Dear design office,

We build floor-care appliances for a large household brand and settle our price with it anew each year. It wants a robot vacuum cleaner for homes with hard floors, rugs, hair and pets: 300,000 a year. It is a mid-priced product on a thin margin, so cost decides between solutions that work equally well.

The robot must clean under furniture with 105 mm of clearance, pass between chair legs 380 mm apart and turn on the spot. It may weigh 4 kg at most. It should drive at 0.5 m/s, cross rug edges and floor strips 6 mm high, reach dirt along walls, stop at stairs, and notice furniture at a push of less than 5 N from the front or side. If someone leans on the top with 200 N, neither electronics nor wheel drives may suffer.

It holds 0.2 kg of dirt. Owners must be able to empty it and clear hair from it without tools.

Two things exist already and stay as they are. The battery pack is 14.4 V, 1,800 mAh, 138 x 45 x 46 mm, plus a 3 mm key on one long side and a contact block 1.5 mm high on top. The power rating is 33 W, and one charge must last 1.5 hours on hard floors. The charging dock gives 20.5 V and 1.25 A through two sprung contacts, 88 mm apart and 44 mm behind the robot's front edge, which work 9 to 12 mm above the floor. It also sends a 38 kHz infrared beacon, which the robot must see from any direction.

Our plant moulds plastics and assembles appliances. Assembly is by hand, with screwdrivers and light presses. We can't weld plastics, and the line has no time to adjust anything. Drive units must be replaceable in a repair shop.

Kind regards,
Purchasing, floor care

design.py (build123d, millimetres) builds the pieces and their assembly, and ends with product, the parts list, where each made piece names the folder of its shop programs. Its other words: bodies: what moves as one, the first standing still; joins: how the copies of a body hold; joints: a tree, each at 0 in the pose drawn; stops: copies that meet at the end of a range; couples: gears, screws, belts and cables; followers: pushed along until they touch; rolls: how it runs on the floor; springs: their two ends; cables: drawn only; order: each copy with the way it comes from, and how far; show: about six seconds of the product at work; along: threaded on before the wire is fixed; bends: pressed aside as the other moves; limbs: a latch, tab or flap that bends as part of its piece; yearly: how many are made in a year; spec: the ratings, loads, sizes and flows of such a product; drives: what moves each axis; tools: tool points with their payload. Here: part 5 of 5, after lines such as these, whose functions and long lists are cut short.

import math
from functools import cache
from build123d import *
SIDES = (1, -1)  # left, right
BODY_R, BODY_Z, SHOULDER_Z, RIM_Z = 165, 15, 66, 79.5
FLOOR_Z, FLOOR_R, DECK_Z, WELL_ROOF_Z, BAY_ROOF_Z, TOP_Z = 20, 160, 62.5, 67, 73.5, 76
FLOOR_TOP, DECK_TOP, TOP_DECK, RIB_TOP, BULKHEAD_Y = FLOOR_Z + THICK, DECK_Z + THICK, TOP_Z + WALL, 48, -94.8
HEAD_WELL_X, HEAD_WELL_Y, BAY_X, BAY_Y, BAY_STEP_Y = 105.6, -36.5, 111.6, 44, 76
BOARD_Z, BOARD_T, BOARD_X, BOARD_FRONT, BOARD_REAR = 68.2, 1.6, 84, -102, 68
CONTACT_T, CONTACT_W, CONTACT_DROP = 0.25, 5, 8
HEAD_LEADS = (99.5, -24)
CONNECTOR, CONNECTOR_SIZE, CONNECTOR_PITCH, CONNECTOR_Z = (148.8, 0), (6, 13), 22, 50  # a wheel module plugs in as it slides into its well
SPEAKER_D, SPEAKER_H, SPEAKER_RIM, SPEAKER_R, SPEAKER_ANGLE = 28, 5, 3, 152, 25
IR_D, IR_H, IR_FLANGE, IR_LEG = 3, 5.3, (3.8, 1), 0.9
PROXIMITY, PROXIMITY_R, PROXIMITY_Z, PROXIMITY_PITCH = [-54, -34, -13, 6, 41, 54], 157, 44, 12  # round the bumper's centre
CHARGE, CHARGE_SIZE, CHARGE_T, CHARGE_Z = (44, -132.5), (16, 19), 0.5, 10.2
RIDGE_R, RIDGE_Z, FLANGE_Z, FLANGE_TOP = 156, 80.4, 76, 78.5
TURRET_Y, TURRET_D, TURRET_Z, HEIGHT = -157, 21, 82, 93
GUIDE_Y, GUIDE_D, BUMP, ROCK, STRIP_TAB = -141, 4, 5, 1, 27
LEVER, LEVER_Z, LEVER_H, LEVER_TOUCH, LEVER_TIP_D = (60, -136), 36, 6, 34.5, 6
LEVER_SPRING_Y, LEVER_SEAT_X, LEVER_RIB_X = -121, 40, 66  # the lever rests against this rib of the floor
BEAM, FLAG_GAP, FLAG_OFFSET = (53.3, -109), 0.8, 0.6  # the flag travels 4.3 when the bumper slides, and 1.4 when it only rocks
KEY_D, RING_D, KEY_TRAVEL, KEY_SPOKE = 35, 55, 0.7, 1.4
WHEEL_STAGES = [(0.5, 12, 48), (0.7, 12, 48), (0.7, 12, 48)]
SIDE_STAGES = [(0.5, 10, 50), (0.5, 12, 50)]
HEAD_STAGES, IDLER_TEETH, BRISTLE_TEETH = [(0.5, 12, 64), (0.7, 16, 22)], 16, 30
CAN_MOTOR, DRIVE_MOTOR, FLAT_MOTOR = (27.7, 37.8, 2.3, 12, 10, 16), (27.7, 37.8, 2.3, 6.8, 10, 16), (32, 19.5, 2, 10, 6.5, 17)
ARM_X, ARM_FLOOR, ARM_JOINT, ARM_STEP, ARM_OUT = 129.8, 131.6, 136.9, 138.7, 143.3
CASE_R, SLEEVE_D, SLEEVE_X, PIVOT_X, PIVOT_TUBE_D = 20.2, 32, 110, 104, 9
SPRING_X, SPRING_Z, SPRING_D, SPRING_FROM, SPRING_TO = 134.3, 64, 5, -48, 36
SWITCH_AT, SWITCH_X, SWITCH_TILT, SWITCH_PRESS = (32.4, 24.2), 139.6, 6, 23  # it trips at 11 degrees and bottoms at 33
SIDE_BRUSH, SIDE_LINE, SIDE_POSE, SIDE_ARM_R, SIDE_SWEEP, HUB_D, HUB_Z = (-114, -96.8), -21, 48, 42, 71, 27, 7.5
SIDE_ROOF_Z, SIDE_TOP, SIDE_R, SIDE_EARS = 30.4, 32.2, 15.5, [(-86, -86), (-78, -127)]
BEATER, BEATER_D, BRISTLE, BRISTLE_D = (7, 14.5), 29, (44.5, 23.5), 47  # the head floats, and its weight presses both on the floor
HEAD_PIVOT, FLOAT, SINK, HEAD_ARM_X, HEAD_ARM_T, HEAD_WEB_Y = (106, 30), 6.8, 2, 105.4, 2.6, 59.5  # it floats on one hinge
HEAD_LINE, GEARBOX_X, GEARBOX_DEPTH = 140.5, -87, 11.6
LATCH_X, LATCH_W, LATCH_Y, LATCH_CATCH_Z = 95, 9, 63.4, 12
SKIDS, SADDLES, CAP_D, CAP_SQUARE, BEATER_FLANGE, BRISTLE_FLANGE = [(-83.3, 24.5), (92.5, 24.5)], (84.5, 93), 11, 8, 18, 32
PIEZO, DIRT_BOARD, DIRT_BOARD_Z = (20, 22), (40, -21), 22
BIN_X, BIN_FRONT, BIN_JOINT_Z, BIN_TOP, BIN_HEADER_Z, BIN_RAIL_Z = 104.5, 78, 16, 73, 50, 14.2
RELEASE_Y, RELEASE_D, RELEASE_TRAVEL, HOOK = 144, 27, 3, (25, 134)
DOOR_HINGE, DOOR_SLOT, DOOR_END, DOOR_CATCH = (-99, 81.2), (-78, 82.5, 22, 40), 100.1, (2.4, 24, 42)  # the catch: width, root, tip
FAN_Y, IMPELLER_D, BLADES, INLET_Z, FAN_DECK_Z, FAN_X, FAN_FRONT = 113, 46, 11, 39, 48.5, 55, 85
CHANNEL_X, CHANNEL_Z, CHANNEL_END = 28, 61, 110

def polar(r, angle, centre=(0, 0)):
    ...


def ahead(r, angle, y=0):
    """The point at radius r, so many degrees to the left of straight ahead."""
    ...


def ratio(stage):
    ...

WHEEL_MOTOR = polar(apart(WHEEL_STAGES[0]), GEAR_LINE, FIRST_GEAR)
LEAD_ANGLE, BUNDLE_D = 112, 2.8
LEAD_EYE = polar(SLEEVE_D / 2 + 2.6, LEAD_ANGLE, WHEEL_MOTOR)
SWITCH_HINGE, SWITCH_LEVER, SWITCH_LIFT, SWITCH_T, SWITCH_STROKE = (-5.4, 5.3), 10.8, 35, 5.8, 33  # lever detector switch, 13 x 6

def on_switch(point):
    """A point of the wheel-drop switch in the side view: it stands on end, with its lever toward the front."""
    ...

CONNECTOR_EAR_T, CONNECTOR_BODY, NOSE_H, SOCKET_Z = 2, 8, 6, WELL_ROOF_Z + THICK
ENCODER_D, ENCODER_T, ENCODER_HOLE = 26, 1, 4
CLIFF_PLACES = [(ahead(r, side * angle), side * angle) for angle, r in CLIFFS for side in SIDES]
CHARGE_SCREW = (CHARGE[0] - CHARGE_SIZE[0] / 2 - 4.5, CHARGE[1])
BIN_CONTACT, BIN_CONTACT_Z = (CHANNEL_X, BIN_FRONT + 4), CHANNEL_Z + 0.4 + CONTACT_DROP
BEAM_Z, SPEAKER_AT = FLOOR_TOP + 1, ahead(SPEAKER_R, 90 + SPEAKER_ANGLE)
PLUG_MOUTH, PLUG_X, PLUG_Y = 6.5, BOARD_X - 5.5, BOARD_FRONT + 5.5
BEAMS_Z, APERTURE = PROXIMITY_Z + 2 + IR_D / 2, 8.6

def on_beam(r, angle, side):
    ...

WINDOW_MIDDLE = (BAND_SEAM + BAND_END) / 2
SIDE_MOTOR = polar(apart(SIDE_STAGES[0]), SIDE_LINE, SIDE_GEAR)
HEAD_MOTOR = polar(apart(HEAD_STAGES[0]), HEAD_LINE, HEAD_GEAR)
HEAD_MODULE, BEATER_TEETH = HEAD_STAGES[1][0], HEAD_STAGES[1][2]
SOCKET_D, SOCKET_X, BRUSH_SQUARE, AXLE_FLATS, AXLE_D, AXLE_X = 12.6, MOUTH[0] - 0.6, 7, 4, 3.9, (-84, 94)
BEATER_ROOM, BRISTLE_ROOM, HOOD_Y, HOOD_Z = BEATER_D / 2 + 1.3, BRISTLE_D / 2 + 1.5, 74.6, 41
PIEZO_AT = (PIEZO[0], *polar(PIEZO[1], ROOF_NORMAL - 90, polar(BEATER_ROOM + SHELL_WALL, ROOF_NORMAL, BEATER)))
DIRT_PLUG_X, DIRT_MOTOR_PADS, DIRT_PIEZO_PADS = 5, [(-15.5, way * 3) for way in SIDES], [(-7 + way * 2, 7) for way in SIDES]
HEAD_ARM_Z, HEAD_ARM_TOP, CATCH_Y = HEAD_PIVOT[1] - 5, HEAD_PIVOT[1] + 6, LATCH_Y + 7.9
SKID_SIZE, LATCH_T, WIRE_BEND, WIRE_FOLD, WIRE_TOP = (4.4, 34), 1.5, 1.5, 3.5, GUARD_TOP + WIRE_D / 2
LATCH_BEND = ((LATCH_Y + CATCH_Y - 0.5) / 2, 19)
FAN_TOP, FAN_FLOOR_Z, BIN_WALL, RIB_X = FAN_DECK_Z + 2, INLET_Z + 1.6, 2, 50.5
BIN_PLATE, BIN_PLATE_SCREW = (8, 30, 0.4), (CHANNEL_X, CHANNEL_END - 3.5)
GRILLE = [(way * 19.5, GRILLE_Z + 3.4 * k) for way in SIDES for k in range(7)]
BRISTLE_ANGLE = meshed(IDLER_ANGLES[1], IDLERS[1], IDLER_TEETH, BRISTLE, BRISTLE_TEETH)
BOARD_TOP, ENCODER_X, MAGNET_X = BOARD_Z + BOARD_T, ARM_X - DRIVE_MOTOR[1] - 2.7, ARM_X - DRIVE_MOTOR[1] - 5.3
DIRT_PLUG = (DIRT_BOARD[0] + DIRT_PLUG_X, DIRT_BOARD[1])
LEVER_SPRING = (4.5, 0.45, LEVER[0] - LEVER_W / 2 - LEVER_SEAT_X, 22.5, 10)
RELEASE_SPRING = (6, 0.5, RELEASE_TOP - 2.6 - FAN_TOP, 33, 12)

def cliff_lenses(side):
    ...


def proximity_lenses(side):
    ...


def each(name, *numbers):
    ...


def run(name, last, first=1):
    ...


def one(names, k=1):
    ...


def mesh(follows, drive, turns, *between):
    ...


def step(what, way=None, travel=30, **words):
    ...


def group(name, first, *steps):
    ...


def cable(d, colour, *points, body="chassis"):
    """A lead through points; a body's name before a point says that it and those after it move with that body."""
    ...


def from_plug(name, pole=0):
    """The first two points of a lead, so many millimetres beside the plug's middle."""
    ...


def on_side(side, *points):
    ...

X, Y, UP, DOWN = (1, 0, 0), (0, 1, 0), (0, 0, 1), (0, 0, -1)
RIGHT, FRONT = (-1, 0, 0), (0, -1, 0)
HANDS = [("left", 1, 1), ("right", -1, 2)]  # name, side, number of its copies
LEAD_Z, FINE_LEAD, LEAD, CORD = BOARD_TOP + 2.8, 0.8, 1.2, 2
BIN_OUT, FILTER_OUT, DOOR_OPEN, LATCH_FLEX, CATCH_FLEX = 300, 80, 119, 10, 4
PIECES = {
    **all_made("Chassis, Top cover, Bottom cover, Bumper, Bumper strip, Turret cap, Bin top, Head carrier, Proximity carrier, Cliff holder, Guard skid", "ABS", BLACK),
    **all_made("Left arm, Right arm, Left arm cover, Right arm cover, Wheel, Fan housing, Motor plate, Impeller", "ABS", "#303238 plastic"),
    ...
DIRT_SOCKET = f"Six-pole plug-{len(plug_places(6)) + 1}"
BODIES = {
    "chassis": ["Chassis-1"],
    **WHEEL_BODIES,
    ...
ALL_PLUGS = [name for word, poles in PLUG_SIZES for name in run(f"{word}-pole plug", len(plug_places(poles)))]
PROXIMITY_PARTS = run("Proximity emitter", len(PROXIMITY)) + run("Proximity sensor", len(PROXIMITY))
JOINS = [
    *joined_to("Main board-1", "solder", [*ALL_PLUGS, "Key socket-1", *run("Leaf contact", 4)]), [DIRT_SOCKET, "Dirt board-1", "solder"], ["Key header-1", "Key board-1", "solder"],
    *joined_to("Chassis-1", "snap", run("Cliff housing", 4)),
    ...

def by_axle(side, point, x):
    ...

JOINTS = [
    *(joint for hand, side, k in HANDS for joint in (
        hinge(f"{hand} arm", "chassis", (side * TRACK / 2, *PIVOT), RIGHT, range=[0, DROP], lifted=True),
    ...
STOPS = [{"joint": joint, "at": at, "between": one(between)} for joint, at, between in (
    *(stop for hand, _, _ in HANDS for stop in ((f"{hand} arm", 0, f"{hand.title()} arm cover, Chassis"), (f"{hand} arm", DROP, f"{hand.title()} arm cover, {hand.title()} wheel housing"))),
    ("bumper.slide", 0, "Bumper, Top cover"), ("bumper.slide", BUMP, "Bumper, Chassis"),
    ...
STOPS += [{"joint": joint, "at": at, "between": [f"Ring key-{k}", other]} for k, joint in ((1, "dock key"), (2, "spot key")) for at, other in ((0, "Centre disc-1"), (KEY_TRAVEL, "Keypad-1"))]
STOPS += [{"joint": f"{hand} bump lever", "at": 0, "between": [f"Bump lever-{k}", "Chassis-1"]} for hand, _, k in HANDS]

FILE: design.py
COUPLES = [
    *(couple for hand, _, k in HANDS for couple in (
        mesh(f"{hand} second gear", f"{hand} wheel", ratio(WHEEL_STAGES[2]), *one("Second gear, Output gear", k)),
        mesh(f"{hand} first gear", f"{hand} second gear", ratio(WHEEL_STAGES[1]), *one("First gear, Second gear", k)),
        mesh(f"{hand} rotor", f"{hand} first gear", ratio(WHEEL_STAGES[0]), *one("Pinion, First gear", k)))),
    mesh("side gear", "side brush", ratio(SIDE_STAGES[1]), *one("Side gear, Side output gear")),
    mesh("side rotor", "side gear", ratio(SIDE_STAGES[0]), *one("Side pinion, Side gear")),
    mesh("head gear", "beater", ratio(HEAD_STAGES[1]), *one("Head gear, Beater gear")),
    mesh("brush rotor", "head gear", ratio(HEAD_STAGES[0]), "Pinion-3", "Head gear-1"),
    mesh("first idler", "beater", BEATER_TEETH / IDLER_TEETH, *one("Idler gear, Beater gear")),
    mesh("second idler", "first idler", 1, "Idler gear-2", "Idler gear-1"),
    mesh("bristle brush", "second idler", IDLER_TEETH / BRISTLE_TEETH, "Bristle gear-1", "Idler gear-2"),
]

# Supply: the keyed battery gives 14.4 V and up to 4 A through the leaf contacts and a fuse to the main board; the dock gives 20.5 V, 1.25 A through the charging plates to its charger.
# The charger runs by itself from the dock: it wakes a flat pack with 0.1 A, charges with 1 A to 16.8 V, ends at 0.1 A and watches the pack's thermistor.
# Rails: 14.4 V for the motors; 3.3 V and 0.6 A from the board's converter, which battery or dock feeds, for controller, radio and sensors. Radio, encoders and emitters are off while the robot sleeps.
# The motors are wound for 12 V, and the controller pulses them so that they get no more.
# Each wheel motor has an H-bridge that limits it to 1.4 A; a ribbon beside its two cores serves the Hall encoder. These and the pair of the arm's drop switch pass through the module's connector.
# Brush motor (1.5 A) and side motor (0.4 A) each have an H-bridge with a shunt, which limits and reports their current: the controller reverses a jammed brush, and then stops it.
# A ribbon beside the brush motor's cores brings back the dirt signal. The fan (0.6 A) has a fuse and a low-side switch, and is fed through the bin's contacts.
# Cliff, bump, proximity and dock sensors and the speaker each have a plug; the key board stands in a socket.
# The centre key, a dropped wheel or a cliff makes the controller cut all drives; there are no brakes.
CHARGE_HOLE_AT, BIN_LEAD = (CHARGE_SCREW[0], CHARGE[1] + 6.5), (CHANNEL_X + 7, BAY_STEP_Y + 2.4)
POLES = [(1, "red"), (-1, "black")]
CORES = [*POLES, (0, "grey")]


def wheel_leads(hand, side):
    """From the board to the well's socket; and from the module's plug through the arm's eye to the encoder board, and to the switch."""
    (x, y), (w, length), z = CONNECTOR, CONNECTOR_SIZE, CONNECTOR_Z + CONNECTOR_BODY - 1.8
    leads = []
    for k, colour in CORES:
        eye, off = polar(0.75, LEAD_ANGLE + 120 * k, LEAD_EYE), 1.3 * k
        leads += [
            cable(LEAD, colour, *from_plug(f"{hand} wheel", side * 3 * k), *on_side(side, (110, -50 + off, 74), (132, -37 + off, 74), (138.5 - off, -22, 73.5), (139.5 - off, -8 + off, 73), (x - w / 2, y - 2 + off, LEAD_Z))),
            cable(LEAD, colour, *on_side(side, (x + off, y - length / 2, z), (x + off, -16, z), (146.3 + off, -32, 57.5), (142.3 + off, -47, 60), (139 + off, -58, 62.3), f"{hand} arm",
                                         *(by_axle(1, eye, at) for at in (ARM_X + 4, ARM_X, SLEEVE_X)), (88, -65 + 2 * off, 57.5), (84.8, -61 + 2 * off, 54), by_axle(1, polar(10.4, 84 - 20 * k, WHEEL_MOTOR), ENCODER_X - ENCODER_T)))]
    for k, colour in POLES:
        terminal = on_switch((-2.54 * (1 + k), -3.5))
        leads += [
            cable(LEAD, colour, *from_plug(f"{hand} drop", side * k), *on_side(side, (128, 31 + k, LEAD_Z), (138 + k, 23, LEAD_Z), (139.5 + k, 9 + k, LEAD_Z), (x - w / 2, y + 3.5 + 0.7 * k, LEAD_Z))),
            cable(LEAD, colour, *on_side(side, (x - 0.7 * k, y + length / 2, z), (x - 0.7 * k, 16, z), (146.5 - k, 28, 48), (144 - 1.2 * k, 35.5, 38), (SWITCH_X + SWITCH_T / 2 + 0.8 * (1 - k), *terminal)))]
    return leads


def to_leg(place, leg):
    """The last two points of the lead that is soldered to one leg of an infrared part."""
    return [tuple((place * Pos(leg * IR_LEG, 0, -IR_H - back)).position) for back in (3.5, 1.5)]


def sensor_leads(hand, side, k):
    leads = [cable(CORD, "grey", *from_plug(f"{hand} bump"), *on_side(side, (54, -114, 62), (BEAM[0], BEAM[1] - 4.5, BEAM_Z + 20), (BEAM[0], BEAM[1] - 4.5, BEAM_Z + 8.4)))]
    for part in SIDES:
        front, beside = cliff_lenses(side * part)[k - 1::2]
        for leg, colour in POLES:
            pole, way = side * (2 * part + leg), part + leg / 3
            leads += [
                cable(FINE_LEAD, colour, *from_plug(f"front {hand} cliff", pole), *on_side(side, (42 + 2 * way, -132, 58), (40 + 7 * way, -148 + 2 * way, 41)), *to_leg(front, side * leg)),
                cable(FINE_LEAD, colour, *from_plug(f"{hand} cliff", pole), *on_side(side, (125, -47 + way, LEAD_Z - 0.6), (143 + way, -57 + way, LEAD_Z - 1), (149 + 1.5 * way, -66 + 3 * way, 60)), *to_leg(beside, side * leg))]
    return leads


def proximity_leads():
    """The six emitters are in series; and their ground is looped from one to the next."""
    last = len(PROXIMITY) - 1
    down = lambda k, side, leg: [(*on_beam(PROXIMITY_R - 11 + side, PROXIMITY[k] + leg / 3, side), BEAMS_Z + 10 - side), *to_leg(proximity_lenses(side)[k], leg)]
    fed = lambda colour, pole, k, side, leg: cable(FINE_LEAD, colour, *from_plug("proximity", pole), (*ahead(128, PROXIMITY[k] * 0.7 + side + leg / 2), 66), *down(k, side, leg))
    link = lambda colour, k, side, leg: cable(FINE_LEAD, colour, *down(k, side, leg)[::-1], *down(k + 1, side, -1))
    return [fed("red", -8, 0, 1, -1), *(link("red", k, 1, 1) for k in range(last)), fed("black", 8, last, 1, 1),
            *(fed("grey", 2 * k - 6, k, -1, 1) for k in range(last + 1)), fed("black", 6, last, -1, -1), *(link("black", k, -1, -1) for k in range(last))]


def head_lead(k, colour):
    """Its loop lets the head float, and lets the module come out far enough to be unplugged."""
    (x, y), mouth, z = HEAD_LEADS, DIRT_PLUG[0] + PLUG_MOUTH, DIRT_BOARD_Z + BOARD_T + 2.8
    loop = [(at, back, up + 1.3 * k) for at, back, up in ((86, -10, 57), (66, -3, 58), (46, -4, 58), (40, -11, 56), (48, -17, 52))]
    return cable(LEAD, colour, *from_plug("head", 3 * k), (x, y + 2 * k, DECK_Z + 1.5), (x - 2.5, y + 4 + 2 * k, 56), *loop, "head", (62, -13 + k, 41), (66, -16 + 2 * k, 33), (mouth + 6, DIRT_PLUG[1] + 3 * k, z + 1), (mouth, DIRT_PLUG[1] + 3 * k, z))


def pole_leads(k, colour):
    """One core of each two-core line."""
    side_tab, brush_tab = polar(FLAT_MOTOR[0] / 3, SIDE_LINE + k * 90, SIDE_MOTOR), polar(CAN_MOTOR[0] / 3, HEAD_LINE - k * 90, HEAD_MOTOR)
    motor_pad, piezo_pad = ((DIRT_BOARD[0] + x, DIRT_BOARD[1] + y) for x, y in (DIRT_MOTOR_PADS[SIDES.index(k)], DIRT_PIEZO_PADS[SIDES.index(k)]))
    z, plate_y = DIRT_BOARD_Z + BOARD_T, BIN_PLATE_SCREW[1] - 6
    return [
        cable(LEAD, colour, *from_plug("charge", k), (99 + k, -84, 69), (96 + k, -98 - k, 59), (70, -101 - k, 54), *((x, -102, 54) for x in ((35, -25) if k < 0 else ())), *on_side(k, (40, -103, 53), (35.4, -112, 43), (*CHARGE_HOLE_AT, FLOOR_TOP + 8), (*CHARGE_HOLE_AT, FLOOR_Z))),
        cable(LEAD, colour, *from_plug("side brush", k), (-99 + k, -86, 69), (-116 + k, -98, 62), (-116 + k, -110, 48), (-106, -118 + k, 56), (*side_tab, 60), (*side_tab, SIDE_TOP + FLAT_MOTOR[1] + 1)),  # soldered leads with a plug
        cable(LEAD, colour, *from_plug("speaker", k), (112, 53 + k, 70), (122, 57 + k, 58), (127, 59 + 2 * k, 42), (*ahead(SPEAKER_R - 3.3, 90 + SPEAKER_ANGLE + k), FLOOR_TOP + SPEAKER_D / 2)),
        cable(LEAD, colour, *from_plug("fan", -k), *on_side(k, (24, 61, LEAD_Z), (BIN_LEAD[0], 69, TOP_Z), (BIN_LEAD[0], 75.5, TOP_DECK - 0.5), (*BIN_LEAD, BAY_ROOF_Z), (CHANNEL_X + CONTACT_W / 2, BIN_CONTACT[1] - 2, BIN_CONTACT_Z))),
        cable(LEAD, colour, *on_side(k, (CHANNEL_X, plate_y, CHANNEL_Z), (CHANNEL_X, plate_y, CHANNEL_Z - 4), (22, 97, 53.5), (16, 97, 61), (14, 103, 69.6), (FLAT_MOTOR[0] / 3, FAN_Y - 1.4, FAN_TOP + FLAT_MOTOR[1] + 0.7)), body="bin"),
        cable(LEAD, colour, (*motor_pad, z), (19, motor_pad[1], 31), (-30, *brush_tab), (GEARBOX_X + CAN_MOTOR[1] + 5, *brush_tab), body="head"),
        cable(FINE_LEAD, colour, (*piezo_pad, z), (piezo_pad[0], -10, 32), (PIEZO_AT[0] + 6 + 3 * k, 8, 43), (PIEZO_AT[0] + 6 + 2.5 * k, PIEZO_AT[1], PIEZO_AT[2] + 0.6), body="head")]


CABLES = [
    *(lead for hand, side, k in HANDS for lead in wheel_leads(hand, side) + sensor_leads(hand, side, k)),
    *(lead for pole in POLES for lead in pole_leads(*pole)),
    *(head_lead(*core) for core in CORES),
    cable(CORD, "grey", *from_plug("turret"), (18, -122, 62), (12, -138, 58), "bumper", (2, -152, 63), (0, TURRET_Y, FLANGE_Z - 3.6)),
    *proximity_leads(),
]


def wheel_module(hand, side, k):
    name, out, inward = hand.title(), (side, 0, 0), (-side, 0, 0)
    return [
        group(f"{hand} wheel", f"Wheel-{k}", step(f"Tyre-{k}", out)),
        group(f"{hand} arm", f"{name} arm-1", step([*one("First gear pin, Second gear pin, Scraper wire", k), f"Pivot bush-{2 * k}"], out), step([f"Wheel bush-{k}", f"Pivot bush-{2 * k - 1}"], inward),
              step(one("Wheel motor, Wheel motor shaft", k), inward, 50), step(run("Motor washer", 2 * k, 2 * k - 1), out), step(run("Wheel motor screw", 2 * k, 2 * k - 1), out), step(f"Pinion-{k}", out),
              step(f"Encoder board-{k}", inward), step(f"Encoder magnet-{k}", inward), step(f"Cable tie-{k}", in_place="tied"),
              step(one("Output gear, First gear", k), out), step(f"Second gear-{k}", out), step(f"{name} arm cover-1", out), step(run("Arm screw", 3 * k, 3 * k - 2), out),
              step(f"@{hand} wheel", inward), step(f"Wheel screw-{k}", inward)),
        group(f"{hand} module", f"{name} wheel housing-1", step(one("Drop switch, Drop switch lever", k), UP, 60), step(run("Switch screw", 2 * k, 2 * k - 1), inward),
              step(f"Module plug-{k}", UP), step(each("Plug screw", k, k + 2), UP), step(f"@{hand} arm", UP, 80), step(f"Arm pivot-{k}", out, 60), step(f"Wheel spring-{k}", UP)),
        step(f"@{hand} module", DOWN, 80)]


def tilted_in(brush, centre, flange, angle):
    """A brush goes in as its owner puts it back: aslant, square end first, and then its cap swings up into the saddle."""
    return step(f"@{brush}", turn={"at": [SOCKET_X - 1.8, centre[0], centre[1] - flange / 4], "axis": list(Y), "angle": angle}, path=[[5, 0, round(-5 * math.tan(math.radians(angle)), 2)], [0, 0, -60]])


ORDER = [
    step("Chassis-1"),
    *(s for k, (_, angle) in enumerate(CLIFF_PLACES, 1) for s in (
        group(f"cliff holder {k}", f"Cliff holder-{k}", step(f"Cliff emitter-{k}", (*ahead(1, angle), 0)), step(f"Cliff sensor-{k}", (*ahead(-1, angle), 0))),
        group(f"cliff sensor {k}", f"Cliff housing-{k}", step(f"@cliff holder {k}", UP)), step(f"@cliff sensor {k}", UP, 70))),
    step(["Speaker-1", *run("Bump sensor", 2)], UP, 70), step(run("Sensor screw", 4), UP, 70),
    step([*run("Charging plate", 2), *each("Leaf contact", 5, 6)], DOWN, 70), step(run("Charging plate screw", 2) + run("Contact screw", 2), DOWN, 70),
    step(run("Module socket", 2), UP), step(run("Socket screw", 4), UP),
    *(s for hand, side, k in HANDS for s in (group(f"{hand} lever", f"Bump lever-{k}", step(f"Lever spring-{k}", (-side, 0, 0))), step(f"@{hand} lever", UP, 60))),
    step(run("Lever washer", 2), UP), step(run("Lever screw", 2), UP),
    group("proximity", "Proximity carrier-1", step(PROXIMITY_PARTS, UP)), step("@proximity", UP), step(run("Proximity screw", 3), UP),
    step("Deck plate-1", UP), step(run("Plate screw", 4), UP),
    group("board", "Main board-1", step([*ALL_PLUGS, "Key socket-1"], UP), step(run("Leaf contact", 4), DOWN), step(run("Contact rivet", 4), UP)), step("@board", UP), step(run("Board screw", 8), UP),
    group("side drive", "Side gearbox-1", step(one("Side motor, Side motor shaft"), UP), step(run("Motor washer", 6, 5), DOWN), step(run("Side motor screw", 2) + one("Side gear pin, Side output pin"), DOWN), step("Side pinion-1", DOWN),
          step("Side gear-1", DOWN), step("Side output gear-1", DOWN), step("Side gearbox lid-1", DOWN), step(run("Side drive screw", 2), DOWN)),
    step("@side drive", DOWN, 60), step(run("Side drive screw", 4, 3), DOWN),  # all leads but the turret's are plugged in now
    group("top", "Top cover-1", step("Board shield-1", DOWN, 70), step("Light mask-1", UP)), step("@top", UP, 70), step(run("Top screw", 6), UP),
    group("bumper", "Bumper-1", step("Middle window-1", FRONT), *(step(f"{hand.title()} window-1", (*ahead(1, side * WINDOW_MIDDLE), 0)) for hand, side, _ in HANDS),
          step("Dock receiver-1", DOWN, 70), step("Turret lens-1", UP), step("Turret cap-1", UP)),
    step("@bumper", UP, 80), step("Bumper strip-1", DOWN), step(run("Strip screw", 10), DOWN),  # the turret's lead is plugged in through the top cover's window
    group("key board", "Key board-1", step("Key header-1", DOWN)), step("@key board", UP),
    step("Keypad-1", UP), *(step(key, UP) for key in ("Centre key-1", *run("Ring key", 2))), step("Centre disc-1", UP), step("Faceplate-1", UP),
    group("beater", "Brush axle-1", step("Beater-1", X, 180), step("Beater drive end-1", RIGHT), step("Beater cap-1", X)),
    group("bristle brush", "Brush axle-2", step("Bristle core-1", X, 180), *(step(f"Bristle row-{k + 1}", (0, *polar(1, BRISTLE_ANGLE + 45 + 90 * k))) for k in range(4)), step("Bristle drive end-1", RIGHT), step("Bristle cap-1", X)),
    group("gearbox", "Head gearbox-1", step(one("Brush motor, Brush motor shaft"), X), step(run("Motor washer", 8, 7), RIGHT), step(run("Brush motor screw", 2) + run("Head gear pin", 3), RIGHT), step(one("Beater gear, Bristle gear") + ["Pinion-3"], RIGHT),
          step("Idler gear-1", RIGHT), step(["Idler gear-2", "Head gear-1"], RIGHT), step("Head gearbox lid-1", RIGHT), step(run("Gearbox screw", 3), RIGHT)),
    group("guard", "Brush guard-1", step(run("Guard wire", 4) + run("Guard skid", 2), DOWN), step(run("Guard latch", 2), UP)),
    group("dirt board", "Dirt board-1", step(DIRT_SOCKET, UP)),
    group("head", "Head shell-1", step(["Dirt sensor-1", "@dirt board"], UP), step(run("Dirt board screw", 2), UP), step("@gearbox", RIGHT, 70), step(run("Gearbox screw", 6, 4), RIGHT),
          tilted_in("bristle brush", BRISTLE, BRISTLE_FLANGE, 12), tilted_in("beater", BEATER, BEATER_FLANGE, 7), step("@guard", DOWN), step("Guard pin-1", X, 15), step("Guard pin-2", X, 15)),
    group("head module", "Head carrier-1", step("@head", UP, 70), step("Head pivot-1", X), step("Head pivot-2", RIGHT)),
    step("@head module", DOWN, 70), step(run("Carrier screw", 4), DOWN),
    *(s for hand in HANDS for s in wheel_module(*hand)), step(run("Module screw", 6), DOWN),
    step("Battery-1", DOWN, 70), step("Bottom cover-1", DOWN), step(run("Cover screw", 4), DOWN),
    group("side brush", "Side brush hub-1", step("Side brush arms-1", UP), *(step(f"Side brush tuft-{k + 1}", (*polar(1, SIDE_POSE + 120 * k), 0)) for k in range(3))),
    step("@side brush", DOWN),
    group("caster", "Caster fork-1", step("Caster stem-1", UP), step("Caster ring-1", UP), step("Caster roller-1", DOWN), step("Caster axle-1", X)), step("@caster", DOWN, 60),
    group("fan", "Motor plate-1", step(one("Fan motor, Fan motor shaft"), UP), step(run("Fan motor screw", 2), DOWN), step("Impeller-1", DOWN)),
    group("filter", "Filter felt-1", step("Filter frame-1", DOWN)), group("door", "Bin door-1", step("Bin seal-1", FRONT)),
    group("bin", "Bin top-1", step(run("Bin contact", 2), UP), step(run("Bin contact screw", 2), UP), step("Release button-1", DOWN, 70), step("Release spring-1", DOWN, 70),
          step("@fan", DOWN, 70), step("Fan housing-1", DOWN, 50), step(run("Fan screw", 4), DOWN, 50), step("@filter", DOWN), step("@door", DOWN, 50), step("Bin base-1", DOWN, 60), step(run("Bin screw", 6), DOWN, 60)),
    step("@bin", Y, 100),  # the hooks' ramps push the release button down on the way
]

product = {
    "name": "Round robot vacuum cleaner",
    "yearly": 300000,
    "pieces": PIECES,
    "bodies": BODIES,
    "joins": JOINS,
    "joints": JOINTS,
    "stops": STOPS,
    "couples": COUPLES,
    "followers": [follower for hand, _, k in HANDS for follower in (
        {"joint": f"{hand} bump lever", "between": [f"Bump lever-{k}", "Bumper-1"], "toward": -1},
        {"joint": f"{hand} drop lever", "between": [f"Drop switch lever-{k}", f"{hand.title()} arm cover-1"], "toward": -1})],
    "limbs": [
        {"name": "door catch", "of": "Bin door-1", "box": [[DOOR_END - DOOR_CATCH[0] - 0.5, BIN_FRONT, DOOR_CATCH[1]], [BIN_X, FAN_FRONT, DOOR_CATCH[2] + 0.5]], "at": [DOOR_END - DOOR_CATCH[0] / 2, DOOR_HINGE[1], DOOR_CATCH[1]], "axis": list(FRONT), "range": [0, CATCH_FLEX]},
        *({"name": f"{hand} latch", "of": f"Guard latch-{k}", "box": [[LATCH_BEND[0] + 1, 0, -LATCH_W], [HOOD_Y + 5, LATCH_BEND[1], LATCH_W]], "at": [side * LATCH_X, CATCH_Y - 0.5 - LATCH_T / 2, LATCH_BEND[1]], "axis": list(RIGHT), "range": [0, LATCH_FLEX]} for hand, side, k in HANDS)],
    "bends": [*(["Keypad-1", key] for key in ("Centre key-1", *run("Ring key", 2))), *([f"Leaf contact-{4 + k}", f"Bin contact-{k}"] for k in (1, 2)), ["Bin seal-1", "Head shell-1"], ["Bin seal-1", "Brush guard-1"]],

    "springs": [
        *(spring for hand, side, k in HANDS for spring in (
            {"copy": f"Wheel spring-{k}", "from": [f"{hand} arm", [side * SPRING_X, SPRING_FROM, SPRING_Z]], "to": ["chassis", [side * SPRING_X, SPRING_TO, SPRING_Z]]},
            {"copy": f"Lever spring-{k}", "from": ["chassis", [side * LEVER_SEAT_X, LEVER_SPRING_Y, LEVER_Z]], "to": [f"{hand} bump lever", [side * (LEVER_SEAT_X + LEVER_SPRING[2]), LEVER_SPRING_Y, LEVER_Z]]})),
        {"copy": "Release spring-1", "from": ["bin", [0, RELEASE_Y, FAN_TOP]], "to": ["release", [0, RELEASE_Y, FAN_TOP + RELEASE_SPRING[2]]]}],
    "drives": [
        *({"joint": f"{hand} wheel", "by": one("Wheel motor, Wheel motor shaft", k), "rated": 0.35, "peak": 0.6, "speed": 800} for hand, _, k in HANDS),
        {"joint": "beater", "by": one("Brush motor, Brush motor shaft"), "rated": 0.05, "peak": 0.1, "speed": 6500},
        {"joint": "side brush", "by": one("Side motor, Side motor shaft"), "rated": 0.04, "peak": 0.1, "speed": 2000},
        {"joint": "fan", "by": one("Fan motor, Fan motor shaft"), "rated": 0.004, "peak": 0.01, "speed": 72000}],
    "tools": [{"on": "Bin base-1", "at": [0, FAN_Y, BIN_JOINT_Z], "payload_kg": 0.2}],
    "rolls": {"along": list(FRONT), "wheels": [["left wheel", "Tyre-1"], ["right wheel", "Tyre-2"], ["roller", "Caster roller-1"]]},
    "cables": CABLES,
    "order": ORDER,
    "show": [
        {"move": {"clean key": KEY_TRAVEL}, "seconds": 0.3}, {"move": {"clean key": 0}, "light": True, "seconds": 0.3},
        {"move": {"roll": 250, "side brush": 900, "beater": 1440, "fan": -3600}, "seconds": 2.2, "steady": True},
        {"move": {"bumper.slide": BUMP}, "seconds": 0.3},
        {"move": {"roll": 120, "bumper.slide": 0, "caster": 180, "side brush": 1440, "beater": 2160, "fan": -5400}, "seconds": 1.2, "steady": True},
        {"move": {"roll": 260, "caster": 360, "head": FLOAT / 2, "side brush": 1980, "beater": 2880, "fan": -7200}, "seconds": 1.2, "steady": True},
        {"move": {"head": 0, "release": RELEASE_TRAVEL}, "seconds": 0.4}, {"move": {"bin": 60}, "seconds": 0.8}],
    "spec": {"size": [341, 340, HEIGHT], "grams": 3540, "volts": 14.4, "watts": 33, "run_hours": 1.5,  # 33 W is its rating; a charge lasts so long on hard floors, at about 17 W
             "flows": [{"of": "air", "bar": 0.005, "in": [0, DOOR_HINGE[1], DOOR_SLOT[3] - 4], "out": [GRILLE[1][0], BODY_R - 2.7, GRILLE[1][1]], "bore": 1.5}]},
}
